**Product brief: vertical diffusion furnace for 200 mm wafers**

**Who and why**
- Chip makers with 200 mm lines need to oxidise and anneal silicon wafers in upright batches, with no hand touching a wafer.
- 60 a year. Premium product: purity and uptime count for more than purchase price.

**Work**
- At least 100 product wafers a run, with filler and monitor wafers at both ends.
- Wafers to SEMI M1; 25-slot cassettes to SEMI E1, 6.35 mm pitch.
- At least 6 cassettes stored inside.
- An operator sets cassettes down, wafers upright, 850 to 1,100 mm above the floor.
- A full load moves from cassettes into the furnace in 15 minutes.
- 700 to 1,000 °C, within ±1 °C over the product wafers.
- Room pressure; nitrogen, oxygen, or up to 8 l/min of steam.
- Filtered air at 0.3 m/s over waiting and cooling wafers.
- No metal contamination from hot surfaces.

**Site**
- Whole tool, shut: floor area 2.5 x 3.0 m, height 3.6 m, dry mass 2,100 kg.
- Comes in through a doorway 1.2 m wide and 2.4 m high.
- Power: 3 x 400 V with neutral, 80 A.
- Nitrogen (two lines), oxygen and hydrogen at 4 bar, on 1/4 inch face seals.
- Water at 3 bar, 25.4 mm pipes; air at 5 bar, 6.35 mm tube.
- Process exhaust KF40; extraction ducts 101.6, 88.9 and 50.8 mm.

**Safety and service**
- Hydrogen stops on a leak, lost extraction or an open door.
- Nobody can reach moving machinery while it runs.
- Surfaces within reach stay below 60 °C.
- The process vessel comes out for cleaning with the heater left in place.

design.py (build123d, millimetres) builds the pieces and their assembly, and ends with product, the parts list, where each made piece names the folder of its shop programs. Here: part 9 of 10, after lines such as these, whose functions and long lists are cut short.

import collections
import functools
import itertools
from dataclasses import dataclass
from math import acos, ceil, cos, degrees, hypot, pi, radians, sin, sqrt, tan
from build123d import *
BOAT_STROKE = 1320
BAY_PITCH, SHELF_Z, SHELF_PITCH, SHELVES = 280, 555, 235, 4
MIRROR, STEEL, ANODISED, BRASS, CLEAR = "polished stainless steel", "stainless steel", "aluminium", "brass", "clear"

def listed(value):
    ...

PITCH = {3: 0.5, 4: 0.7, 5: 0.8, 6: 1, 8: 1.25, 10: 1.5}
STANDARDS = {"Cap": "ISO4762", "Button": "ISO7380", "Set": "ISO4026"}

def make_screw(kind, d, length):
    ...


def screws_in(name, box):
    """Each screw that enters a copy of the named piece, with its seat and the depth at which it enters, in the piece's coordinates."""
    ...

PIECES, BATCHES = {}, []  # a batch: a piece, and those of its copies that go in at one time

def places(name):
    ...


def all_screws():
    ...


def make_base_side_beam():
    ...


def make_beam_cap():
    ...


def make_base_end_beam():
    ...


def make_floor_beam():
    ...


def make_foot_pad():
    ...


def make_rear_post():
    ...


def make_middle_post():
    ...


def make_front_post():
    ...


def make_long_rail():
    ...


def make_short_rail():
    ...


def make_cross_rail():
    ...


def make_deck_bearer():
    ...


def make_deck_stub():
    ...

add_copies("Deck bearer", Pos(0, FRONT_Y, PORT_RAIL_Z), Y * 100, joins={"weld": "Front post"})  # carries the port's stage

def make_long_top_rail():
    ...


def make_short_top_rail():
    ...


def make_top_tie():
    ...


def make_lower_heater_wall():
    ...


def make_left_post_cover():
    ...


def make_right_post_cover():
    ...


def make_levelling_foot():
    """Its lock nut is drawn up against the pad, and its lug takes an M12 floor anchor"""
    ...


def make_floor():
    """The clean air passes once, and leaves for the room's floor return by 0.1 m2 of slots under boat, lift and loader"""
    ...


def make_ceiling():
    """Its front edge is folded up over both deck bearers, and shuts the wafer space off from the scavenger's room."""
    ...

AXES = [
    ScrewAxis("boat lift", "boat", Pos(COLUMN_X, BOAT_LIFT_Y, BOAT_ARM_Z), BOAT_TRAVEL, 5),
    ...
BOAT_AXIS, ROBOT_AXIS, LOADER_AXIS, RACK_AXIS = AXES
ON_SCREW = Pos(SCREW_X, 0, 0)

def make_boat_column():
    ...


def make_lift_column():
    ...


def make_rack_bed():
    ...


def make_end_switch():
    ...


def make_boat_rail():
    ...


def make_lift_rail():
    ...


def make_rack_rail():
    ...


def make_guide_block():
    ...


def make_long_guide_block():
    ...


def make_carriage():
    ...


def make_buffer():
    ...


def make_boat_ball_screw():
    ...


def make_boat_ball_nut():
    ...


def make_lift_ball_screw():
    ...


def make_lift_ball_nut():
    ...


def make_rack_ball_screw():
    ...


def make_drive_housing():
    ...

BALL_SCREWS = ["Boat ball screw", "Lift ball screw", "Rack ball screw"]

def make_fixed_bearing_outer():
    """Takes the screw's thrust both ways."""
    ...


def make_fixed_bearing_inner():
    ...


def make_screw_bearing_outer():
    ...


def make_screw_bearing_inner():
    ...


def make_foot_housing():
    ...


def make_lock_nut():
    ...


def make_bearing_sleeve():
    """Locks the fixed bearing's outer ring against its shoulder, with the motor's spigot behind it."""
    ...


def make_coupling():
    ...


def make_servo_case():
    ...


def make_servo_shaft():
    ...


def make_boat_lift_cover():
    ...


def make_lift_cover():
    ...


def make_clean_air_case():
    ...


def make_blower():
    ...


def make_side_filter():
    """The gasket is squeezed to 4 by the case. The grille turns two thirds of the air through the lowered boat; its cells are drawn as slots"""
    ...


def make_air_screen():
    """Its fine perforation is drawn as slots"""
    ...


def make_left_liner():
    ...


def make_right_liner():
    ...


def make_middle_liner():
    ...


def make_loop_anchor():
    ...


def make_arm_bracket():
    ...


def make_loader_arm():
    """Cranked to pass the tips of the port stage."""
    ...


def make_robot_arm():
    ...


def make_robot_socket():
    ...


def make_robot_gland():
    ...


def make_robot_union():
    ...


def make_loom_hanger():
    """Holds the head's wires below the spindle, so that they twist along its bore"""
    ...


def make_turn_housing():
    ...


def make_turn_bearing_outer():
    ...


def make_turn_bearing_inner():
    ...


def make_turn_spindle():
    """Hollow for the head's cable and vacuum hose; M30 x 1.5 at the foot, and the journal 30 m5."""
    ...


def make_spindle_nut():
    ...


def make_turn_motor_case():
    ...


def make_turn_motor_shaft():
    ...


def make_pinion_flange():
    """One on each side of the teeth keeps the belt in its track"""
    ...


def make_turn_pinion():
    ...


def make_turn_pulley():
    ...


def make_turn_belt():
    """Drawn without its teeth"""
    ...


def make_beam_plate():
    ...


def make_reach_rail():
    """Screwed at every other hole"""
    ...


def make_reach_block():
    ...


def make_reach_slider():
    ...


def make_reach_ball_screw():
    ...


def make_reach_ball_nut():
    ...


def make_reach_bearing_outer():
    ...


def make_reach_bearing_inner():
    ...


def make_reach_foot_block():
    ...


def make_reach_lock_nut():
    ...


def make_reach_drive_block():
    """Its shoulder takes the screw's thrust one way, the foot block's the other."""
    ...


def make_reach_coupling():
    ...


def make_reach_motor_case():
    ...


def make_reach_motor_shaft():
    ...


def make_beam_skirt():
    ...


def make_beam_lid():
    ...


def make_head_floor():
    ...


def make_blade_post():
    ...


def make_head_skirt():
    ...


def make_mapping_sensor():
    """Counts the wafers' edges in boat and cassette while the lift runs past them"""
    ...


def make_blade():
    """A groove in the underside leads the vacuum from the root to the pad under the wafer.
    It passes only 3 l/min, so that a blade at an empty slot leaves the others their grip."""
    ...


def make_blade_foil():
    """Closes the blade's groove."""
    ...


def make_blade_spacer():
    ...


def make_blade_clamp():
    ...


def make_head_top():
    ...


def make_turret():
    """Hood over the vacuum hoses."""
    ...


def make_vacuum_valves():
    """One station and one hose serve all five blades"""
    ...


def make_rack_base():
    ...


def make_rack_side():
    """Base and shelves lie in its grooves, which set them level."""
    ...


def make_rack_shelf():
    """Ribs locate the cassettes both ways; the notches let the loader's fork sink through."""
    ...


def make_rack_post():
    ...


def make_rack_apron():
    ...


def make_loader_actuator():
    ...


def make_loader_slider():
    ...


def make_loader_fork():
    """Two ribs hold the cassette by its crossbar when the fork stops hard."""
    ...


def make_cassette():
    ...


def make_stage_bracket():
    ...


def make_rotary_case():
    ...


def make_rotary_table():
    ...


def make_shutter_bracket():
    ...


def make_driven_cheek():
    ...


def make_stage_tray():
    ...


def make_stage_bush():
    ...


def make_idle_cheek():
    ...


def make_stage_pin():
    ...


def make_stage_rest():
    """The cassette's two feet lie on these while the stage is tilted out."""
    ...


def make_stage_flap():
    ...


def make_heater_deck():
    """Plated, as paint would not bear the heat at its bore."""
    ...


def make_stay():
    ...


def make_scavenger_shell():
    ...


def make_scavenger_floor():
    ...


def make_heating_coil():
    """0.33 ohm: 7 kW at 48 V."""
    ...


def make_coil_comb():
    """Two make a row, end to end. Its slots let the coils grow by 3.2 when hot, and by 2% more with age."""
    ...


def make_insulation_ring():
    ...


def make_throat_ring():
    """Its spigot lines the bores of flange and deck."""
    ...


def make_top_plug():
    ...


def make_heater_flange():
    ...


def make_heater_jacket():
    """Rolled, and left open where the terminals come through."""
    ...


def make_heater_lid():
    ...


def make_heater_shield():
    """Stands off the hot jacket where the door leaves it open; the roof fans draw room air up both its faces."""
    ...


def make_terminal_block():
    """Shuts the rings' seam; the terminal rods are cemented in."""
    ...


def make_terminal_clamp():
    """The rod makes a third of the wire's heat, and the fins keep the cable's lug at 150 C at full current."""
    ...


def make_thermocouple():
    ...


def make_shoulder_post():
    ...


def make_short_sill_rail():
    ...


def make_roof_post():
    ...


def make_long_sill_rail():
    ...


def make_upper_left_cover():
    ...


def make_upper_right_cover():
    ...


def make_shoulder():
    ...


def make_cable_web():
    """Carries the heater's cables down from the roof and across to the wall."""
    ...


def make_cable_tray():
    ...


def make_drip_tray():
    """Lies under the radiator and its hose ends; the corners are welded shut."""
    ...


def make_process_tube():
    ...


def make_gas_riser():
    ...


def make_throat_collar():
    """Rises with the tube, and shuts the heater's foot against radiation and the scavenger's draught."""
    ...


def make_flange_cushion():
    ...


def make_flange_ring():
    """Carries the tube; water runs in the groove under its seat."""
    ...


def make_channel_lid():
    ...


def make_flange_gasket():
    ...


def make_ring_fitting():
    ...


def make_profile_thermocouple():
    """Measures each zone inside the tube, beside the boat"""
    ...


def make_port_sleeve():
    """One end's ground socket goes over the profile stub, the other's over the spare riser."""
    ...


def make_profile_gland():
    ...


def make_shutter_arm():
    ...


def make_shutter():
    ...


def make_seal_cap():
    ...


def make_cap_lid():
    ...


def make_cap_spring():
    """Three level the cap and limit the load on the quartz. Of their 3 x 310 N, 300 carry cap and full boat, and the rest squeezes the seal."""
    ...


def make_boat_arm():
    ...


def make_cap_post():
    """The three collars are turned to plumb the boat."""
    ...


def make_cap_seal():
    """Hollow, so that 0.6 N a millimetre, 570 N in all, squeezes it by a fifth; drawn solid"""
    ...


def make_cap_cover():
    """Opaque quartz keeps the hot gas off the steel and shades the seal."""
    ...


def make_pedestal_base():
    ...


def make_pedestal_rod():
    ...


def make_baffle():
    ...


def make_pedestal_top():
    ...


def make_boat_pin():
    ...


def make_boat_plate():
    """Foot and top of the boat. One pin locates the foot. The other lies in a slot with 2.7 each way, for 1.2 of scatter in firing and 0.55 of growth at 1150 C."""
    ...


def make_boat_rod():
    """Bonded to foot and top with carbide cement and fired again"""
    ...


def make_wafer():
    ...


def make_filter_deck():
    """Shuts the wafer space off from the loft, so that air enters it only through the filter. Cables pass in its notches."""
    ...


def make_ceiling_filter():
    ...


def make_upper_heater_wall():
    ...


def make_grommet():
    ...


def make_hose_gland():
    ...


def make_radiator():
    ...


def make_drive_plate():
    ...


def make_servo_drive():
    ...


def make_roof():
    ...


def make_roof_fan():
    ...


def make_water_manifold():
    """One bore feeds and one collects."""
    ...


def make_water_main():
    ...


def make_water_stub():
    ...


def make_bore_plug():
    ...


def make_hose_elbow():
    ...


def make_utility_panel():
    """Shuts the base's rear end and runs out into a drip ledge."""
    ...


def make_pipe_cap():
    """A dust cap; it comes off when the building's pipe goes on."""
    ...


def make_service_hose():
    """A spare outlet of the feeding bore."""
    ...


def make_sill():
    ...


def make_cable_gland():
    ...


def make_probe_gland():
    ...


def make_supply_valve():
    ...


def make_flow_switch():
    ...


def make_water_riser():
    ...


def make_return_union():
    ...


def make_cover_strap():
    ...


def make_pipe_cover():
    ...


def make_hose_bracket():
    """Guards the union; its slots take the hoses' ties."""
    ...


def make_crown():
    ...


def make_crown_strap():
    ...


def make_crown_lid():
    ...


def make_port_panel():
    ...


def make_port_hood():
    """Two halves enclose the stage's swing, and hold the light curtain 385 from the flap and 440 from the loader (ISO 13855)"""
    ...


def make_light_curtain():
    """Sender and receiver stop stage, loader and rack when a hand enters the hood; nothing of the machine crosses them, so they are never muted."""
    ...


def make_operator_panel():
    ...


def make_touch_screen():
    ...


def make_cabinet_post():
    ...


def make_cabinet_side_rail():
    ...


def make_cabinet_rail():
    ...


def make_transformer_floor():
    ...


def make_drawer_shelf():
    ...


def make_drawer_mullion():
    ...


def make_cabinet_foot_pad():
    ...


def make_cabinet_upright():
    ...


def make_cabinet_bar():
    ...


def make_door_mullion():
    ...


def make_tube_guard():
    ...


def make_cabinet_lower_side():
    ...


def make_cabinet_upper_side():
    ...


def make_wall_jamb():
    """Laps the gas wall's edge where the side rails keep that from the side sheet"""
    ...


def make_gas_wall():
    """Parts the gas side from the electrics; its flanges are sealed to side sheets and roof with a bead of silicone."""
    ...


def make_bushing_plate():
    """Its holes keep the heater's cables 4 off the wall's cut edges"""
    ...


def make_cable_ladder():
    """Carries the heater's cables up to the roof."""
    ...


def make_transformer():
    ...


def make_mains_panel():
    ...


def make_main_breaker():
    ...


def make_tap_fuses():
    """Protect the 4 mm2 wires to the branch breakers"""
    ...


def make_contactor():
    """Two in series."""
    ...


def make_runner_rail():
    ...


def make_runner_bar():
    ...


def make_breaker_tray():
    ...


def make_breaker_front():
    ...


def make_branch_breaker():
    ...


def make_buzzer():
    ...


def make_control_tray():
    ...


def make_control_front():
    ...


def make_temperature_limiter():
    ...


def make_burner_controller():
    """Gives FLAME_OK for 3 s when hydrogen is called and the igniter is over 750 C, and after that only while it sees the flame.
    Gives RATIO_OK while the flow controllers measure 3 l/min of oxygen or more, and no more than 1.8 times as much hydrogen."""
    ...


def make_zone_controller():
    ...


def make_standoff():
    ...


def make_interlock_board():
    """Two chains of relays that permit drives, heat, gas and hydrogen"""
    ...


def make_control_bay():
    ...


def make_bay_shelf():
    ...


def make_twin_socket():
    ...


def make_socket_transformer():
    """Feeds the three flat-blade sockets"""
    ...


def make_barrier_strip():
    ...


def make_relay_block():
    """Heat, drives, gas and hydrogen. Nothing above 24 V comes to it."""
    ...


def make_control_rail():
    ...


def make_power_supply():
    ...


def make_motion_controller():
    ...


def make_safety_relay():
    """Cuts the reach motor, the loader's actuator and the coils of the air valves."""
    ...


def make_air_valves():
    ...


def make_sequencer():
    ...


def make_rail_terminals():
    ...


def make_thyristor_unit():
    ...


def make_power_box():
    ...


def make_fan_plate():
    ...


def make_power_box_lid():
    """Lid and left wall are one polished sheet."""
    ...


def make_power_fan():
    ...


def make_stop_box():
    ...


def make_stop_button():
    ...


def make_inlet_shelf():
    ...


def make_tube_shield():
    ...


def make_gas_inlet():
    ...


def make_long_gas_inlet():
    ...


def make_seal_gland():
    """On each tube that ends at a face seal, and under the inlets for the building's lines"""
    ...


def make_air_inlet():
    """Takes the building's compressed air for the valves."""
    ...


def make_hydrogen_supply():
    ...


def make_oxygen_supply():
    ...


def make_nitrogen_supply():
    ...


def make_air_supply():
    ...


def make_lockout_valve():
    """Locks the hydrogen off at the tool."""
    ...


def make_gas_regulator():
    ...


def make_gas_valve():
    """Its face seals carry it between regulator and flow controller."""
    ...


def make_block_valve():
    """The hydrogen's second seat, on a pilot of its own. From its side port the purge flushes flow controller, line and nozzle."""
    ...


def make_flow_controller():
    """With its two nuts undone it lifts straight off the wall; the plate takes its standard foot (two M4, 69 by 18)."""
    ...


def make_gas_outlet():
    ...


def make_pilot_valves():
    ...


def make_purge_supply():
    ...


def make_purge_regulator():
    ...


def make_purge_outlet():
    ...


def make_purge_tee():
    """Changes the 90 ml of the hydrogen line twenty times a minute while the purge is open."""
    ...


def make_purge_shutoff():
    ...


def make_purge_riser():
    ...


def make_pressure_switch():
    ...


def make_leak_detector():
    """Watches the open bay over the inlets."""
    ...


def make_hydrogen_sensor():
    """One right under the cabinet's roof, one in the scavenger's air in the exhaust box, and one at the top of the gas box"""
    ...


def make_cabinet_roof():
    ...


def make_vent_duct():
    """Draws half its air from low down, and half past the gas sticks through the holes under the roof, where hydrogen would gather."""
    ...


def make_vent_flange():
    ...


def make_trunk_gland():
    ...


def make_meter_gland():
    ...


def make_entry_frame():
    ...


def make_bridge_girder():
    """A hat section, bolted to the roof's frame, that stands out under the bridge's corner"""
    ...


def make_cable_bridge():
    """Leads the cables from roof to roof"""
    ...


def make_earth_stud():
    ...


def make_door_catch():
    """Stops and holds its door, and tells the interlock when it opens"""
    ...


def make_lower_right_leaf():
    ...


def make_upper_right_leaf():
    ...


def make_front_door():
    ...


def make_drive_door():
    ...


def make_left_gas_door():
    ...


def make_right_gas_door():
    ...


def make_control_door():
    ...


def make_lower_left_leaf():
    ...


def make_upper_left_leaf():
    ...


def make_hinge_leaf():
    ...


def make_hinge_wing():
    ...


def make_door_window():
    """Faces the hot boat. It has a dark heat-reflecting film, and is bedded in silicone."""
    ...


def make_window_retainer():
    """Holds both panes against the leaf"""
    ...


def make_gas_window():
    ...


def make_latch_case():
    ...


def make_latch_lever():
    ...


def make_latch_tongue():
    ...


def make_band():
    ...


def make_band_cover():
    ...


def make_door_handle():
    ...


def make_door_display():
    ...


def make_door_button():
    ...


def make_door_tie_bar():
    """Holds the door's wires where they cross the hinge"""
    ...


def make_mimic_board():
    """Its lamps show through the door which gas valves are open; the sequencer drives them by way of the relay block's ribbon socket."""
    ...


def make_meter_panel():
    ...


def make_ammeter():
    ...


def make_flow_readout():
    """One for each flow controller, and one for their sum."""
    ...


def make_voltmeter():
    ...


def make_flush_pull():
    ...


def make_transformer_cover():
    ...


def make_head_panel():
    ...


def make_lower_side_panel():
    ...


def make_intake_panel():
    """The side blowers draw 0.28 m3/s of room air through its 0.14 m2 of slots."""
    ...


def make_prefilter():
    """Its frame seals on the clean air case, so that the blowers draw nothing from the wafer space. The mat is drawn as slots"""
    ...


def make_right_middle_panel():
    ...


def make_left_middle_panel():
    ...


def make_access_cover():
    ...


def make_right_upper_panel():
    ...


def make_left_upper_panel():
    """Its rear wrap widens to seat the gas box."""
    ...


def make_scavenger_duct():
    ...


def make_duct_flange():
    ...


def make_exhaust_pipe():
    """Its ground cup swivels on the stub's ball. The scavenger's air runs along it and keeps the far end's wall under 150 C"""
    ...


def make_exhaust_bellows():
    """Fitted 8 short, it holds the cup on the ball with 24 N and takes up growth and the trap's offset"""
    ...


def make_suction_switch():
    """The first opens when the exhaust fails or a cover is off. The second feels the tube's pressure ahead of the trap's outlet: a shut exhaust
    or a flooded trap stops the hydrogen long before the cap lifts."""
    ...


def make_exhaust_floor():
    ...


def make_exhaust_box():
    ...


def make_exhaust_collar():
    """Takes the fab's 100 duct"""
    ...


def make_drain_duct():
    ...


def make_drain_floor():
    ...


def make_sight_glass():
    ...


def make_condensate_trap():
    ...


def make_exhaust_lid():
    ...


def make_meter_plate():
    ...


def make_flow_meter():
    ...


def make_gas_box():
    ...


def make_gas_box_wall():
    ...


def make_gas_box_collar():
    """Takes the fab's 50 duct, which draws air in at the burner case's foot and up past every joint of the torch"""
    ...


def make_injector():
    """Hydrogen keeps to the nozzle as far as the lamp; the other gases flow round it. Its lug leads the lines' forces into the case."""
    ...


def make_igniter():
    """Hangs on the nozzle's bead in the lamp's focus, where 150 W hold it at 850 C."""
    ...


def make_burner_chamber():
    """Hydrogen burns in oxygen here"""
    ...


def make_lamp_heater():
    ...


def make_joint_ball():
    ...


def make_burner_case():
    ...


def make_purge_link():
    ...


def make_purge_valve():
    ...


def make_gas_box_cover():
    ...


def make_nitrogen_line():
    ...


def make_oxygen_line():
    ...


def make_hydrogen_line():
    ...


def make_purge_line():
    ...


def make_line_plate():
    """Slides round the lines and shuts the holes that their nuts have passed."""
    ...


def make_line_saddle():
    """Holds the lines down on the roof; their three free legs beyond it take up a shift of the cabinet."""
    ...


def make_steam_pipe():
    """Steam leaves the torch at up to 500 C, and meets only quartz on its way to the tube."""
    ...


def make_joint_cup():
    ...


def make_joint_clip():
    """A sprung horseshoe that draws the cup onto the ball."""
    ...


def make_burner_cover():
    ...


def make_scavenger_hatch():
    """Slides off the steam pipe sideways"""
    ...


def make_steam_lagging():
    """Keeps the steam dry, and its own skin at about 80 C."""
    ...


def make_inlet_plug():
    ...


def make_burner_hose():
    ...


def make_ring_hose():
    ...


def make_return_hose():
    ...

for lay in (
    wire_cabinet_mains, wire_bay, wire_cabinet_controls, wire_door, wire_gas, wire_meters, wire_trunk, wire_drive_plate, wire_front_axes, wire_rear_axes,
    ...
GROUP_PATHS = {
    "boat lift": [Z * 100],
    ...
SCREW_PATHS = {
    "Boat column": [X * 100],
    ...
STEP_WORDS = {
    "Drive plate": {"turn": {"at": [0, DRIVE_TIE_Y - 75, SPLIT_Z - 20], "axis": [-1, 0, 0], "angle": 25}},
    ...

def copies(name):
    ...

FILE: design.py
def piece_list():
    screws = {s.name: {"bought": f"{STANDARDS[s.kind]} M{s.d}x{s.length}", "finish": STEEL} for s in (screw.of for screw in all_screws())}
    entries = {name: dict(p.words) for name, p in PIECES.items()}
    for name, entry in entries.items():
        if "bought" in entry:
            for s, seat, depth in screws_in(name, PIECES[name].make().bounding_box()):
                if name in listed(s.into):
                    start, end = (list(seat.origin - seat.z_dir * along) for along in (depth, s.length + 2 * PITCH[s.d]))
                    entry["threads"] = [*entry.get("threads", []), {"male": False, "d": s.d, "pitch": PITCH[s.d], "from": start, "to": end}]
    return entries | screws


def body_list():
    bodies = {"frame": []}
    for p in PIECES.values():
        for copy, body in zip(copies(p.name), p.bodies):
            bodies.setdefault(body, []).append(copy)
    for screw in all_screws():
        bodies[screw.body].append(screw.copy)
    return bodies


@functools.cache
def placed(name):
    p = PIECES[name]
    solids = [at * p.make() for at in p.at]
    return list(zip(copies(name), p.bodies, solids, [solid.bounding_box(optimal=False) for solid in solids]))


def join_list(gap=0.3):
    joins = []
    for p in PIECES.values():
        for kind, others in p.joins.items():
            for (a, body_a, solid_a, box_a), (b, body_b, solid_b, box_b) in itertools.product(
                placed(p.name), [c for name in listed(others) for c in placed(name)]
            ):
                shared = sorted(min(a1, b1) - max(a0, b0) for a0, a1, b0, b1 in zip(box_a.min, box_a.max, box_b.min, box_b.max))
                near = shared[0] > -gap and shared[1] > gap
                if near and a != b and body_a == body_b and [b, a, kind] not in joins and solid_a.distance_to(solid_b) < gap:
                    joins.append([a, b, kind])
    return joins


def step(names, moves):
    moves = [Vector(*(round(v, 4) for v in move)) for move in moves]
    if len(moves) == 1:
        return {"put": names, "from": list(moves[0].normalized()), "travel": round(moves[0].length, 1)}
    return {"put": names, "path": [list(move) for move in moves]}


def screw_steps(names, group):
    steps = []
    for screw in (screw for screw in all_screws() if screw.after in names and screw.group == group):
        moves = [screw.of.length + screw.of.sunk + 2, *SCREW_PATHS.get(screw.after, [])]
        steps.append(step([screw.copy], [move if isinstance(move, Vector) else Plane(screw.seat).z_dir * move for move in moves]))
    return steps


def piece_steps(batches, group):
    second_halves = {
        (first.name, k): [copies(second.name)[n]]
        for (first, batch), (second, its) in itertools.pairwise(BATCHES) for k, n in zip(batch, its) if not second.paths[n]
    }
    steps = []
    for p, batch in batches:
        for k in batch:
            if p.paths[k] and p.groups[k] == group:
                moves = [Plane(p.at[k]).from_local_coords(move) - p.at[k].position for move in p.paths[k]]
                steps.append(step([copies(p.name)[k], *second_halves.get((p.name, k), [])], moves) | STEP_WORDS.get(p.name, {}))
        if group not in p.groups[batch.stop :] and (group or batch.stop == len(p.at)):
            steps += screw_steps([p.name], group)
    return steps


def order_list():
    """One step a copy, in the order of the parts list; each screw follows the last piece that it passes."""
    order, built = [], set()
    for p, batch in BATCHES:
        for group in dict.fromkeys(p.groups[k] for k in batch):
            if group and group not in built:
                built.add(group)
                members = [(member, its) for member, its in BATCHES if any(member.groups[k] == group for k in its)]
                order += [{"group": group, "steps": piece_steps(members, group)}, step([f"@{group}"], GROUP_PATHS[group])]
        order += piece_steps([(p, batch)], "")
    return order


def joint(name, kind, on, moves, at, axis, travel=None, **more):
    return {
        "name": name, "type": kind, "on": on, "moves": moves, "at": list(at), "axis": list(axis), **({"range": list(travel)} if travel else {}),
        **more,
    }


def drive(name, case, output, rated, peak, speed, brake=False):
    return {"joint": name, "by": [case, output], "rated": rated, "peak": peak, "speed": speed, "brake": brake}


if __name__ == "__main__":
    assembly = Compound(children=[
        *[at * make_base_side_beam() for at in places("Base side beam")],  # Base side beam
        *[at * make_beam_cap() for at in places("Beam cap")],  # Beam cap
        *[at * make_base_end_beam() for at in places("Base end beam")],  # Base end beam
        *[at * make_floor_beam() for at in places("Floor beam")],  # Floor beam
        *[at * make_foot_pad() for at in places("Foot pad")],  # Foot pad
        *[at * make_rear_post() for at in places("Rear post")],  # Rear post
        *[at * make_middle_post() for at in places("Middle post")],  # Middle post
        *[at * make_front_post() for at in places("Front post")],  # Front post
        *[at * make_long_rail() for at in places("Long rail")],  # Long rail
        *[at * make_short_rail() for at in places("Short rail")],  # Short rail
        *[at * make_cross_rail() for at in places("Cross rail")],  # Cross rail
        *[at * make_deck_bearer() for at in places("Deck bearer")],  # Deck bearer
        *[at * make_deck_stub() for at in places("Deck stub")],  # Deck stub
        *[at * make_long_top_rail() for at in places("Long top rail")],  # Long top rail
        *[at * make_short_top_rail() for at in places("Short top rail")],  # Short top rail
        *[at * make_top_tie() for at in places("Top tie")],  # Top tie
        *[at * make_lower_heater_wall() for at in places("Lower heater wall")],  # Lower heater wall
        *[at * make_left_post_cover() for at in places("Left post cover")],  # Left post cover
        *[at * make_right_post_cover() for at in places("Right post cover")],  # Right post cover
        *[at * make_levelling_foot() for at in places("Levelling foot")],  # Levelling foot
        *[at * make_floor() for at in places("Floor")],  # Floor
        *[at * make_ceiling() for at in places("Ceiling")],  # Ceiling
        *[at * make_boat_column() for at in places("Boat column")],  # Boat column
        *[at * make_lift_column() for at in places("Lift column")],  # Lift column
        *[at * make_rack_bed() for at in places("Rack bed")],  # Rack bed
        *[at * make_end_switch() for at in places("End switch")],  # End switch
        *[at * make_boat_rail() for at in places("Boat rail")],  # Boat rail
        *[at * make_lift_rail() for at in places("Lift rail")],  # Lift rail
        *[at * make_rack_rail() for at in places("Rack rail")],  # Rack rail
        *[at * make_guide_block() for at in places("Guide block")],  # Guide block
        *[at * make_long_guide_block() for at in places("Long guide block")],  # Long guide block
        *[at * make_carriage() for at in places("Carriage")],  # Carriage
        *[at * make_buffer() for at in places("Buffer")],  # Buffer
        *[at * make_boat_ball_screw() for at in places("Boat ball screw")],  # Boat ball screw
        *[at * make_boat_ball_nut() for at in places("Boat ball nut")],  # Boat ball nut
        *[at * make_lift_ball_screw() for at in places("Lift ball screw")],  # Lift ball screw
        *[at * make_lift_ball_nut() for at in places("Lift ball nut")],  # Lift ball nut
        *[at * make_rack_ball_screw() for at in places("Rack ball screw")],  # Rack ball screw
        *[at * make_drive_housing() for at in places("Drive housing")],  # Drive housing
        *[at * make_fixed_bearing_outer() for at in places("Fixed bearing outer")],  # Fixed bearing outer
        *[at * make_fixed_bearing_inner() for at in places("Fixed bearing inner")],  # Fixed bearing inner
        *[at * make_screw_bearing_outer() for at in places("Screw bearing outer")],  # Screw bearing outer
        *[at * make_screw_bearing_inner() for at in places("Screw bearing inner")],  # Screw bearing inner
        *[at * make_foot_housing() for at in places("Foot housing")],  # Foot housing
        *[at * make_lock_nut() for at in places("Lock nut")],  # Lock nut
        *[at * make_bearing_sleeve() for at in places("Bearing sleeve")],  # Bearing sleeve
        *[at * make_coupling() for at in places("Coupling")],  # Coupling
        *[at * make_servo_case() for at in places("Servo case")],  # Servo case
        *[at * make_servo_shaft() for at in places("Servo shaft")],  # Servo shaft
        *[at * make_boat_lift_cover() for at in places("Boat lift cover")],  # Boat lift cover
        *[at * make_lift_cover() for at in places("Lift cover")],  # Lift cover
        *[at * make_clean_air_case() for at in places("Clean air case")],  # Clean air case
        *[at * make_blower() for at in places("Blower")],  # Blower
        *[at * make_side_filter() for at in places("Side filter")],  # Side filter
        *[at * make_air_screen() for at in places("Air screen")],  # Air screen
        *[at * make_left_liner() for at in places("Left liner")],  # Left liner
        *[at * make_right_liner() for at in places("Right liner")],  # Right liner
        *[at * make_middle_liner() for at in places("Middle liner")],  # Middle liner
        *[at * make_loop_anchor() for at in places("Loop anchor")],  # Loop anchor
        *[at * make_arm_bracket() for at in places("Arm bracket")],  # Arm bracket
        *[at * make_loader_arm() for at in places("Loader arm")],  # Loader arm
        *[at * make_robot_arm() for at in places("Robot arm")],  # Robot arm
        *[at * make_robot_socket() for at in places("Robot socket")],  # Robot socket
        *[at * make_robot_gland() for at in places("Robot gland")],  # Robot gland
        *[at * make_robot_union() for at in places("Robot union")],  # Robot union
        *[at * make_loom_hanger() for at in places("Loom hanger")],  # Loom hanger
        *[at * make_turn_housing() for at in places("Turn housing")],  # Turn housing
        *[at * make_turn_bearing_outer() for at in places("Turn bearing outer")],  # Turn bearing outer
        *[at * make_turn_bearing_inner() for at in places("Turn bearing inner")],  # Turn bearing inner
        *[at * make_turn_spindle() for at in places("Turn spindle")],  # Turn spindle
        *[at * make_spindle_nut() for at in places("Spindle nut")],  # Spindle nut
        *[at * make_turn_motor_case() for at in places("Turn motor case")],  # Turn motor case
        *[at * make_turn_motor_shaft() for at in places("Turn motor shaft")],  # Turn motor shaft
        *[at * make_pinion_flange() for at in places("Pinion flange")],  # Pinion flange
        *[at * make_turn_pinion() for at in places("Turn pinion")],  # Turn pinion
        *[at * make_turn_pulley() for at in places("Turn pulley")],  # Turn pulley
        *[at * make_turn_belt() for at in places("Turn belt")],  # Turn belt
        *[at * make_beam_plate() for at in places("Beam plate")],  # Beam plate
        *[at * make_reach_rail() for at in places("Reach rail")],  # Reach rail
        *[at * make_reach_block() for at in places("Reach block")],  # Reach block
        *[at * make_reach_slider() for at in places("Reach slider")],  # Reach slider
        *[at * make_reach_ball_screw() for at in places("Reach ball screw")],  # Reach ball screw
        *[at * make_reach_ball_nut() for at in places("Reach ball nut")],  # Reach ball nut
        *[at * make_reach_bearing_outer() for at in places("Reach bearing outer")],  # Reach bearing outer
        *[at * make_reach_bearing_inner() for at in places("Reach bearing inner")],  # Reach bearing inner
        *[at * make_reach_foot_block() for at in places("Reach foot block")],  # Reach foot block
        *[at * make_reach_lock_nut() for at in places("Reach lock nut")],  # Reach lock nut
        *[at * make_reach_drive_block() for at in places("Reach drive block")],  # Reach drive block
        *[at * make_reach_coupling() for at in places("Reach coupling")],  # Reach coupling
        *[at * make_reach_motor_case() for at in places("Reach motor case")],  # Reach motor case
        *[at * make_reach_motor_shaft() for at in places("Reach motor shaft")],  # Reach motor shaft
        *[at * make_beam_skirt() for at in places("Beam skirt")],  # Beam skirt
        *[at * make_beam_lid() for at in places("Beam lid")],  # Beam lid
        *[at * make_head_floor() for at in places("Head floor")],  # Head floor
        *[at * make_blade_post() for at in places("Blade post")],  # Blade post
        *[at * make_head_skirt() for at in places("Head skirt")],  # Head skirt
        *[at * make_mapping_sensor() for at in places("Mapping sensor")],  # Mapping sensor
        *[at * make_blade() for at in places("Blade")],  # Blade
        *[at * make_blade_foil() for at in places("Blade foil")],  # Blade foil
        *[at * make_blade_spacer() for at in places("Blade spacer")],  # Blade spacer
        *[at * make_blade_clamp() for at in places("Blade clamp")],  # Blade clamp
        *[at * make_head_top() for at in places("Head top")],  # Head top
        *[at * make_turret() for at in places("Turret")],  # Turret
        *[at * make_vacuum_valves() for at in places("Vacuum valves")],  # Vacuum valves
        *[at * make_rack_base() for at in places("Rack base")],  # Rack base
        *[at * make_rack_side() for at in places("Rack side")],  # Rack side
        *[at * make_rack_shelf() for at in places("Rack shelf")],  # Rack shelf
        *[at * make_rack_post() for at in places("Rack post")],  # Rack post
        *[at * make_rack_apron() for at in places("Rack apron")],  # Rack apron
        *[at * make_loader_actuator() for at in places("Loader actuator")],  # Loader actuator
        *[at * make_loader_slider() for at in places("Loader slider")],  # Loader slider
        *[at * make_loader_fork() for at in places("Loader fork")],  # Loader fork
        *[at * make_cassette() for at in places("Cassette")],  # Cassette
        *[at * make_stage_bracket() for at in places("Stage bracket")],  # Stage bracket
        *[at * make_rotary_case() for at in places("Rotary case")],  # Rotary case
        *[at * make_rotary_table() for at in places("Rotary table")],  # Rotary table
        *[at * make_shutter_bracket() for at in places("Shutter bracket")],  # Shutter bracket
        *[at * make_driven_cheek() for at in places("Driven cheek")],  # Driven cheek
        *[at * make_stage_tray() for at in places("Stage tray")],  # Stage tray
        *[at * make_stage_bush() for at in places("Stage bush")],  # Stage bush
        *[at * make_idle_cheek() for at in places("Idle cheek")],  # Idle cheek
        *[at * make_stage_pin() for at in places("Stage pin")],  # Stage pin
        *[at * make_stage_rest() for at in places("Stage rest")],  # Stage rest
        *[at * make_stage_flap() for at in places("Stage flap")],  # Stage flap
        *[at * make_heater_deck() for at in places("Heater deck")],  # Heater deck
        *[at * make_stay() for at in places("Stay")],  # Stay
        *[at * make_scavenger_shell() for at in places("Scavenger shell")],  # Scavenger shell
        *[at * make_scavenger_floor() for at in places("Scavenger floor")],  # Scavenger floor
        *[at * make_heating_coil() for at in places("Heating coil")],  # Heating coil
        *[at * make_coil_comb() for at in places("Coil comb")],  # Coil comb
        *[at * make_insulation_ring() for at in places("Insulation ring")],  # Insulation ring
        *[at * make_throat_ring() for at in places("Throat ring")],  # Throat ring
        *[at * make_top_plug() for at in places("Top plug")],  # Top plug
        *[at * make_heater_flange() for at in places("Heater flange")],  # Heater flange
        *[at * make_heater_jacket() for at in places("Heater jacket")],  # Heater jacket
        *[at * make_heater_lid() for at in places("Heater lid")],  # Heater lid
        *[at * make_heater_shield() for at in places("Heater shield")],  # Heater shield
        *[at * make_terminal_block() for at in places("Terminal block")],  # Terminal block
        *[at * make_terminal_clamp() for at in places("Terminal clamp")],  # Terminal clamp
        *[at * make_thermocouple() for at in places("Thermocouple")],  # Thermocouple
        *[at * make_shoulder_post() for at in places("Shoulder post")],  # Shoulder post
        *[at * make_short_sill_rail() for at in places("Short sill rail")],  # Short sill rail
        *[at * make_roof_post() for at in places("Roof post")],  # Roof post
        *[at * make_long_sill_rail() for at in places("Long sill rail")],  # Long sill rail
        *[at * make_upper_left_cover() for at in places("Upper left cover")],  # Upper left cover
        *[at * make_upper_right_cover() for at in places("Upper right cover")],  # Upper right cover
        *[at * make_shoulder() for at in places("Shoulder")],  # Shoulder
        *[at * make_cable_web() for at in places("Cable web")],  # Cable web
        *[at * make_cable_tray() for at in places("Cable tray")],  # Cable tray
        *[at * make_drip_tray() for at in places("Drip tray")],  # Drip tray
        *[at * make_process_tube() for at in places("Process tube")],  # Process tube
        *[at * make_gas_riser() for at in places("Gas riser")],  # Gas riser
        *[at * make_throat_collar() for at in places("Throat collar")],  # Throat collar
        *[at * make_flange_cushion() for at in places("Flange cushion")],  # Flange cushion
        *[at * make_flange_ring() for at in places("Flange ring")],  # Flange ring
        *[at * make_channel_lid() for at in places("Channel lid")],  # Channel lid
        *[at * make_flange_gasket() for at in places("Flange gasket")],  # Flange gasket
        *[at * make_ring_fitting() for at in places("Ring fitting")],  # Ring fitting
        *[at * make_profile_thermocouple() for at in places("Profile thermocouple")],  # Profile thermocouple
        *[at * make_port_sleeve() for at in places("Port sleeve")],  # Port sleeve
        *[at * make_profile_gland() for at in places("Profile gland")],  # Profile gland
        *[at * make_shutter_arm() for at in places("Shutter arm")],  # Shutter arm
        *[at * make_shutter() for at in places("Shutter")],  # Shutter
        *[at * make_seal_cap() for at in places("Seal cap")],  # Seal cap
        *[at * make_cap_lid() for at in places("Cap lid")],  # Cap lid
        *[at * make_cap_spring() for at in places("Cap spring")],  # Cap spring
        *[at * make_boat_arm() for at in places("Boat arm")],  # Boat arm
        *[at * make_cap_post() for at in places("Cap post")],  # Cap post
        *[at * make_cap_seal() for at in places("Cap seal")],  # Cap seal
        *[at * make_cap_cover() for at in places("Cap cover")],  # Cap cover
        *[at * make_pedestal_base() for at in places("Pedestal base")],  # Pedestal base
        *[at * make_pedestal_rod() for at in places("Pedestal rod")],  # Pedestal rod
        *[at * make_baffle() for at in places("Baffle")],  # Baffle
        *[at * make_pedestal_top() for at in places("Pedestal top")],  # Pedestal top
        *[at * make_boat_pin() for at in places("Boat pin")],  # Boat pin
        *[at * make_boat_plate() for at in places("Boat plate")],  # Boat plate
        *[at * make_boat_rod() for at in places("Boat rod")],  # Boat rod
        *[at * make_wafer() for at in places("Wafer")],  # Wafer
        *[at * make_filter_deck() for at in places("Filter deck")],  # Filter deck
        *[at * make_ceiling_filter() for at in places("Ceiling filter")],  # Ceiling filter
        *[at * make_upper_heater_wall() for at in places("Upper heater wall")],  # Upper heater wall
        *[at * make_grommet() for at in places("Grommet")],  # Grommet
        *[at * make_hose_gland() for at in places("Hose gland")],  # Hose gland
        *[at * make_radiator() for at in places("Radiator")],  # Radiator
        *[at * make_drive_plate() for at in places("Drive plate")],  # Drive plate
        *[at * make_servo_drive() for at in places("Servo drive")],  # Servo drive
        *[at * make_roof() for at in places("Roof")],  # Roof
        *[at * make_roof_fan() for at in places("Roof fan")],  # Roof fan
        *[at * make_water_manifold() for at in places("Water manifold")],  # Water manifold
        *[at * make_water_main() for at in places("Water main")],  # Water main
        *[at * make_water_stub() for at in places("Water stub")],  # Water stub
        *[at * make_bore_plug() for at in places("Bore plug")],  # Bore plug
        *[at * make_hose_elbow() for at in places("Hose elbow")],  # Hose elbow
        *[at * make_utility_panel() for at in places("Utility panel")],  # Utility panel
        *[at * make_pipe_cap() for at in places("Pipe cap")],  # Pipe cap
        *[at * make_service_hose() for at in places("Service hose")],  # Service hose
        *[at * make_sill() for at in places("Sill")],  # Sill
        *[at * make_cable_gland() for at in places("Cable gland")],  # Cable gland
        *[at * make_probe_gland() for at in places("Probe gland")],  # Probe gland
        *[at * make_supply_valve() for at in places("Supply valve")],  # Supply valve
        *[at * make_flow_switch() for at in places("Flow switch")],  # Flow switch
        *[at * make_water_riser() for at in places("Water riser")],  # Water riser
        *[at * make_return_union() for at in places("Return union")],  # Return union
        *[at * make_cover_strap() for at in places("Cover strap")],  # Cover strap
        *[at * make_pipe_cover() for at in places("Pipe cover")],  # Pipe cover
        *[at * make_hose_bracket() for at in places("Hose bracket")],  # Hose bracket
        *[at * make_crown() for at in places("Crown")],  # Crown
        *[at * make_crown_strap() for at in places("Crown strap")],  # Crown strap
        *[at * make_crown_lid() for at in places("Crown lid")],  # Crown lid
        *[at * make_port_panel() for at in places("Port panel")],  # Port panel
        *[at * make_port_hood() for at in places("Port hood")],  # Port hood
        *[at * make_light_curtain() for at in places("Light curtain")],  # Light curtain
        *[at * make_operator_panel() for at in places("Operator panel")],  # Operator panel
        *[at * make_touch_screen() for at in places("Touch screen")],  # Touch screen
        *[at * make_cabinet_post() for at in places("Cabinet post")],  # Cabinet post
        *[at * make_cabinet_side_rail() for at in places("Cabinet side rail")],  # Cabinet side rail
        *[at * make_cabinet_rail() for at in places("Cabinet rail")],  # Cabinet rail
        *[at * make_transformer_floor() for at in places("Transformer floor")],  # Transformer floor
        *[at * make_drawer_shelf() for at in places("Drawer shelf")],  # Drawer shelf
        *[at * make_drawer_mullion() for at in places("Drawer mullion")],  # Drawer mullion
        *[at * make_cabinet_foot_pad() for at in places("Cabinet foot pad")],  # Cabinet foot pad
        *[at * make_cabinet_upright() for at in places("Cabinet upright")],  # Cabinet upright
        *[at * make_cabinet_bar() for at in places("Cabinet bar")],  # Cabinet bar
        *[at * make_door_mullion() for at in places("Door mullion")],  # Door mullion
        *[at * make_tube_guard() for at in places("Tube guard")],  # Tube guard
        *[at * make_cabinet_lower_side() for at in places("Cabinet lower side")],  # Cabinet lower side
        *[at * make_cabinet_upper_side() for at in places("Cabinet upper side")],  # Cabinet upper side
        *[at * make_wall_jamb() for at in places("Wall jamb")],  # Wall jamb
        *[at * make_gas_wall() for at in places("Gas wall")],  # Gas wall
        *[at * make_bushing_plate() for at in places("Bushing plate")],  # Bushing plate
        *[at * make_cable_ladder() for at in places("Cable ladder")],  # Cable ladder
        *[at * make_transformer() for at in places("Transformer")],  # Transformer
        *[at * make_mains_panel() for at in places("Mains panel")],  # Mains panel
        *[at * make_main_breaker() for at in places("Main breaker")],  # Main breaker
        *[at * make_tap_fuses() for at in places("Tap fuses")],  # Tap fuses
        *[at * make_contactor() for at in places("Contactor")],  # Contactor
        *[at * make_runner_rail() for at in places("Runner rail")],  # Runner rail
        *[at * make_runner_bar() for at in places("Runner bar")],  # Runner bar
        *[at * make_breaker_tray() for at in places("Breaker tray")],  # Breaker tray
        *[at * make_breaker_front() for at in places("Breaker front")],  # Breaker front
        *[at * make_branch_breaker() for at in places("Branch breaker")],  # Branch breaker
        *[at * make_buzzer() for at in places("Buzzer")],  # Buzzer
        *[at * make_control_tray() for at in places("Control tray")],  # Control tray
        *[at * make_control_front() for at in places("Control front")],  # Control front
        *[at * make_temperature_limiter() for at in places("Temperature limiter")],  # Temperature limiter
        *[at * make_burner_controller() for at in places("Burner controller")],  # Burner controller
        *[at * make_zone_controller() for at in places("Zone controller")],  # Zone controller
        *[at * make_standoff() for at in places("Standoff")],  # Standoff
        *[at * make_interlock_board() for at in places("Interlock board")],  # Interlock board
        *[at * make_control_bay() for at in places("Control bay")],  # Control bay
        *[at * make_bay_shelf() for at in places("Bay shelf")],  # Bay shelf
        *[at * make_twin_socket() for at in places("Twin socket")],  # Twin socket
        *[at * make_socket_transformer() for at in places("Socket transformer")],  # Socket transformer
        *[at * make_barrier_strip() for at in places("Barrier strip")],  # Barrier strip
        *[at * make_relay_block() for at in places("Relay block")],  # Relay block
        *[at * make_control_rail() for at in places("Control rail")],  # Control rail
        *[at * make_power_supply() for at in places("Power supply")],  # Power supply
        *[at * make_motion_controller() for at in places("Motion controller")],  # Motion controller
        *[at * make_safety_relay() for at in places("Safety relay")],  # Safety relay
        *[at * make_air_valves() for at in places("Air valves")],  # Air valves
        *[at * make_sequencer() for at in places("Sequencer")],  # Sequencer
        *[at * make_rail_terminals() for at in places("Rail terminals")],  # Rail terminals
        *[at * make_thyristor_unit() for at in places("Thyristor unit")],  # Thyristor unit
        *[at * make_power_box() for at in places("Power box")],  # Power box
        *[at * make_fan_plate() for at in places("Fan plate")],  # Fan plate
        *[at * make_power_box_lid() for at in places("Power box lid")],  # Power box lid
        *[at * make_power_fan() for at in places("Power fan")],  # Power fan
        *[at * make_stop_box() for at in places("Stop box")],  # Stop box
        *[at * make_stop_button() for at in places("Stop button")],  # Stop button
        *[at * make_inlet_shelf() for at in places("Inlet shelf")],  # Inlet shelf
        *[at * make_tube_shield() for at in places("Tube shield")],  # Tube shield
        *[at * make_gas_inlet() for at in places("Gas inlet")],  # Gas inlet
        *[at * make_long_gas_inlet() for at in places("Long gas inlet")],  # Long gas inlet
        *[at * make_seal_gland() for at in places("Seal gland")],  # Seal gland
        *[at * make_air_inlet() for at in places("Air inlet")],  # Air inlet
        *[at * make_hydrogen_supply() for at in places("Hydrogen supply")],  # Hydrogen supply
        *[at * make_oxygen_supply() for at in places("Oxygen supply")],  # Oxygen supply
        *[at * make_nitrogen_supply() for at in places("Nitrogen supply")],  # Nitrogen supply
        *[at * make_air_supply() for at in places("Air supply")],  # Air supply
        *[at * make_lockout_valve() for at in places("Lockout valve")],  # Lockout valve
        *[at * make_gas_regulator() for at in places("Gas regulator")],  # Gas regulator
        *[at * make_gas_valve() for at in places("Gas valve")],  # Gas valve
        *[at * make_block_valve() for at in places("Block valve")],  # Block valve
        *[at * make_flow_controller() for at in places("Flow controller")],  # Flow controller
        *[at * make_gas_outlet() for at in places("Gas outlet")],  # Gas outlet
        *[at * make_pilot_valves() for at in places("Pilot valves")],  # Pilot valves
        *[at * make_purge_supply() for at in places("Purge supply")],  # Purge supply
        *[at * make_purge_regulator() for at in places("Purge regulator")],  # Purge regulator
        *[at * make_purge_outlet() for at in places("Purge outlet")],  # Purge outlet
        *[at * make_purge_tee() for at in places("Purge tee")],  # Purge tee
        *[at * make_purge_shutoff() for at in places("Purge shutoff")],  # Purge shutoff
        *[at * make_purge_riser() for at in places("Purge riser")],  # Purge riser
        *[at * make_pressure_switch() for at in places("Pressure switch")],  # Pressure switch
        *[at * make_leak_detector() for at in places("Leak detector")],  # Leak detector
        *[at * make_hydrogen_sensor() for at in places("Hydrogen sensor")],  # Hydrogen sensor
        *[at * make_cabinet_roof() for at in places("Cabinet roof")],  # Cabinet roof
        *[at * make_vent_duct() for at in places("Vent duct")],  # Vent duct
        *[at * make_vent_flange() for at in places("Vent flange")],  # Vent flange
        *[at * make_trunk_gland() for at in places("Trunk gland")],  # Trunk gland
        *[at * make_meter_gland() for at in places("Meter gland")],  # Meter gland
        *[at * make_entry_frame() for at in places("Entry frame")],  # Entry frame
        *[at * make_bridge_girder() for at in places("Bridge girder")],  # Bridge girder
        *[at * make_cable_bridge() for at in places("Cable bridge")],  # Cable bridge
        *[at * make_earth_stud() for at in places("Earth stud")],  # Earth stud
        *[at * make_door_catch() for at in places("Door catch")],  # Door catch
        *[at * make_lower_right_leaf() for at in places("Lower right leaf")],  # Lower right leaf
        *[at * make_upper_right_leaf() for at in places("Upper right leaf")],  # Upper right leaf
        *[at * make_front_door() for at in places("Front door")],  # Front door
        *[at * make_drive_door() for at in places("Drive door")],  # Drive door
        *[at * make_left_gas_door() for at in places("Left gas door")],  # Left gas door
        *[at * make_right_gas_door() for at in places("Right gas door")],  # Right gas door
        *[at * make_control_door() for at in places("Control door")],  # Control door
        *[at * make_lower_left_leaf() for at in places("Lower left leaf")],  # Lower left leaf
        *[at * make_upper_left_leaf() for at in places("Upper left leaf")],  # Upper left leaf
        *[at * make_hinge_leaf() for at in places("Hinge leaf")],  # Hinge leaf
        *[at * make_hinge_wing() for at in places("Hinge wing")],  # Hinge wing
        *[at * make_door_window() for at in places("Door window")],  # Door window
        *[at * make_window_retainer() for at in places("Window retainer")],  # Window retainer
        *[at * make_gas_window() for at in places("Gas window")],  # Gas window
        *[at * make_latch_case() for at in places("Latch case")],  # Latch case
        *[at * make_latch_lever() for at in places("Latch lever")],  # Latch lever
        *[at * make_latch_tongue() for at in places("Latch tongue")],  # Latch tongue
        *[at * make_band() for at in places("Band")],  # Band
        *[at * make_band_cover() for at in places("Band cover")],  # Band cover
        *[at * make_door_handle() for at in places("Door handle")],  # Door handle
        *[at * make_door_display() for at in places("Door display")],  # Door display
        *[at * make_door_button() for at in places("Door button")],  # Door button
        *[at * make_door_tie_bar() for at in places("Door tie bar")],  # Door tie bar
        *[at * make_mimic_board() for at in places("Mimic board")],  # Mimic board
        *[at * make_meter_panel() for at in places("Meter panel")],  # Meter panel
        *[at * make_ammeter() for at in places("Ammeter")],  # Ammeter
        *[at * make_flow_readout() for at in places("Flow readout")],  # Flow readout
        *[at * make_voltmeter() for at in places("Voltmeter")],  # Voltmeter

        *[at * make_flush_pull() for at in places("Flush pull")],  # Flush pull
        *[at * make_transformer_cover() for at in places("Transformer cover")],  # Transformer cover
        *[at * make_head_panel() for at in places("Head panel")],  # Head panel
        *[at * make_lower_side_panel() for at in places("Lower side panel")],  # Lower side panel
        *[at * make_intake_panel() for at in places("Intake panel")],  # Intake panel
        *[at * make_prefilter() for at in places("Prefilter")],  # Prefilter
        *[at * make_right_middle_panel() for at in places("Right middle panel")],  # Right middle panel
        *[at * make_left_middle_panel() for at in places("Left middle panel")],  # Left middle panel
        *[at * make_access_cover() for at in places("Access cover")],  # Access cover
        *[at * make_right_upper_panel() for at in places("Right upper panel")],  # Right upper panel
        *[at * make_left_upper_panel() for at in places("Left upper panel")],  # Left upper panel
        *[at * make_scavenger_duct() for at in places("Scavenger duct")],  # Scavenger duct
        *[at * make_duct_flange() for at in places("Duct flange")],  # Duct flange
        *[at * make_exhaust_pipe() for at in places("Exhaust pipe")],  # Exhaust pipe
        *[at * make_exhaust_bellows() for at in places("Exhaust bellows")],  # Exhaust bellows
        *[at * make_suction_switch() for at in places("Suction switch")],  # Suction switch
        *[at * make_exhaust_floor() for at in places("Exhaust floor")],  # Exhaust floor
        *[at * make_exhaust_box() for at in places("Exhaust box")],  # Exhaust box
        *[at * make_exhaust_collar() for at in places("Exhaust collar")],  # Exhaust collar
        *[at * make_drain_duct() for at in places("Drain duct")],  # Drain duct
        *[at * make_drain_floor() for at in places("Drain floor")],  # Drain floor
        *[at * make_sight_glass() for at in places("Sight glass")],  # Sight glass
        *[at * make_condensate_trap() for at in places("Condensate trap")],  # Condensate trap
        *[at * make_exhaust_lid() for at in places("Exhaust lid")],  # Exhaust lid
        *[at * make_meter_plate() for at in places("Meter plate")],  # Meter plate
        *[at * make_flow_meter() for at in places("Flow meter")],  # Flow meter
        *[at * make_gas_box() for at in places("Gas box")],  # Gas box
        *[at * make_gas_box_wall() for at in places("Gas box wall")],  # Gas box wall
        *[at * make_gas_box_collar() for at in places("Gas box collar")],  # Gas box collar
        *[at * make_injector() for at in places("Injector")],  # Injector
        *[at * make_igniter() for at in places("Igniter")],  # Igniter
        *[at * make_burner_chamber() for at in places("Burner chamber")],  # Burner chamber
        *[at * make_lamp_heater() for at in places("Lamp heater")],  # Lamp heater
        *[at * make_joint_ball() for at in places("Joint ball")],  # Joint ball
        *[at * make_burner_case() for at in places("Burner case")],  # Burner case
        *[at * make_purge_link() for at in places("Purge link")],  # Purge link
        *[at * make_purge_valve() for at in places("Purge valve")],  # Purge valve
        *[at * make_gas_box_cover() for at in places("Gas box cover")],  # Gas box cover
        *[at * make_nitrogen_line() for at in places("Nitrogen line")],  # Nitrogen line
        *[at * make_oxygen_line() for at in places("Oxygen line")],  # Oxygen line
        *[at * make_hydrogen_line() for at in places("Hydrogen line")],  # Hydrogen line
        *[at * make_purge_line() for at in places("Purge line")],  # Purge line
        *[at * make_line_plate() for at in places("Line plate")],  # Line plate
        *[at * make_line_saddle() for at in places("Line saddle")],  # Line saddle
        *[at * make_steam_pipe() for at in places("Steam pipe")],  # Steam pipe
        *[at * make_joint_cup() for at in places("Joint cup")],  # Joint cup
        *[at * make_joint_clip() for at in places("Joint clip")],  # Joint clip
        *[at * make_burner_cover() for at in places("Burner cover")],  # Burner cover
        *[at * make_scavenger_hatch() for at in places("Scavenger hatch")],  # Scavenger hatch
        *[at * make_steam_lagging() for at in places("Steam lagging")],  # Steam lagging
        *[at * make_inlet_plug() for at in places("Inlet plug")],  # Inlet plug
        *[at * make_burner_hose() for at in places("Burner hose")],  # Burner hose
        *[at * make_ring_hose() for at in places("Ring hose")],  # Ring hose
        *[at * make_return_hose() for at in places("Return hose")],  # Return hose
        *[at * make_screw("Button", 4, 10) for at in places("Button screw M4x10")],  # Button screw M4x10
        *[at * make_screw("Cap", 8, 30) for at in places("Cap screw M8x30")],  # Cap screw M8x30
        *[at * make_screw("Cap", 5, 20) for at in places("Cap screw M5x20")],  # Cap screw M5x20
        *[at * make_screw("Cap", 6, 20) for at in places("Cap screw M6x20")],  # Cap screw M6x20
        *[at * make_screw("Cap", 6, 30) for at in places("Cap screw M6x30")],  # Cap screw M6x30
        *[at * make_screw("Button", 5, 10) for at in places("Button screw M5x10")],  # Button screw M5x10
        *[at * make_screw("Button", 3, 8) for at in places("Button screw M3x8")],  # Button screw M3x8
        *[at * make_screw("Cap", 4, 16) for at in places("Cap screw M4x16")],  # Cap screw M4x16
        *[at * make_screw("Set", 4, 8) for at in places("Set screw M4x8")],  # Set screw M4x8
        *[at * make_screw("Cap", 6, 80) for at in places("Cap screw M6x80")],  # Cap screw M6x80
        *[at * make_screw("Cap", 3, 12) for at in places("Cap screw M3x12")],  # Cap screw M3x12
        *[at * make_screw("Cap", 3, 45) for at in places("Cap screw M3x45")],  # Cap screw M3x45
        *[at * make_screw("Cap", 8, 60) for at in places("Cap screw M8x60")],  # Cap screw M8x60
    ])

    SERVO_TORQUE, SCREW_EFFICIENCY = 1.27, 0.9
    SHUTTER_OPEN, STAGE_OUT, ROBOT_TURN = -80, -90, 95
    AT_BOAT, AT_SHELF = {"robot lift": 720, "robot turn": -90}, {"rack slide": BAY_PITCH / 2, "loader lift": 20}
    # The empty fork rises through the stage to take the cassette off it; only a laden fork waits for it to tilt out
    CLEARED_BY = {"boat lift": {"shutter": SHUTTER_OPEN}, "loader lift": {"stage": STAGE_OUT}}
    joints, couples, stops, drives = [], [], [], []

    ball_pairs = zip((screw for name in BALL_SCREWS for screw in copies(name)), copies("Boat ball nut") + copies("Lift ball nut"))
    for k, (axis, pair, speed) in enumerate(zip(AXES, ball_pairs, (100, 250, 250, 150)), 1):
        centre, way = (axis.foot * ON_SCREW).position, Plane(axis.foot).z_dir
        travel, far_stop = (-axis.drawn, axis.stroke - axis.drawn), [f"Buffer-{2 * k}", f"Drive housing-{k}"]
        if axis is BOAT_AXIS:
            travel, far_stop = (0, BOAT_STROKE), ["Seal cap-1", "Process tube-1"]
        thrust = int(SERVO_TORQUE * 2 * pi * SCREW_EFFICIENCY / axis.lead * 1000)
        first = {"after": CLEARED_BY[axis.name]} if axis.name in CLEARED_BY else {}
        joints.append(joint(axis.name, "slide", "frame", axis.carries, centre, way, travel, **first))
        joints.append(joint(axis.screw, "hinge", "frame", axis.screw, centre, way))
        couples.append({"follows": axis.screw, "drive": axis.name, "ratio": -360 / axis.lead, "between": pair, "unit": True})
        stops.append({"joint": axis.name, "at": travel[0], "between": [f"Buffer-{2 * k - 1}", f"Foot housing-{k}"]})
        stops.append({"joint": axis.name, "at": travel[1], "between": far_stop})
        drives.append(drive(axis.name, f"Servo case-{k}", f"Servo shaft-{k}", thrust, 3 * thrust, speed, brake=True))
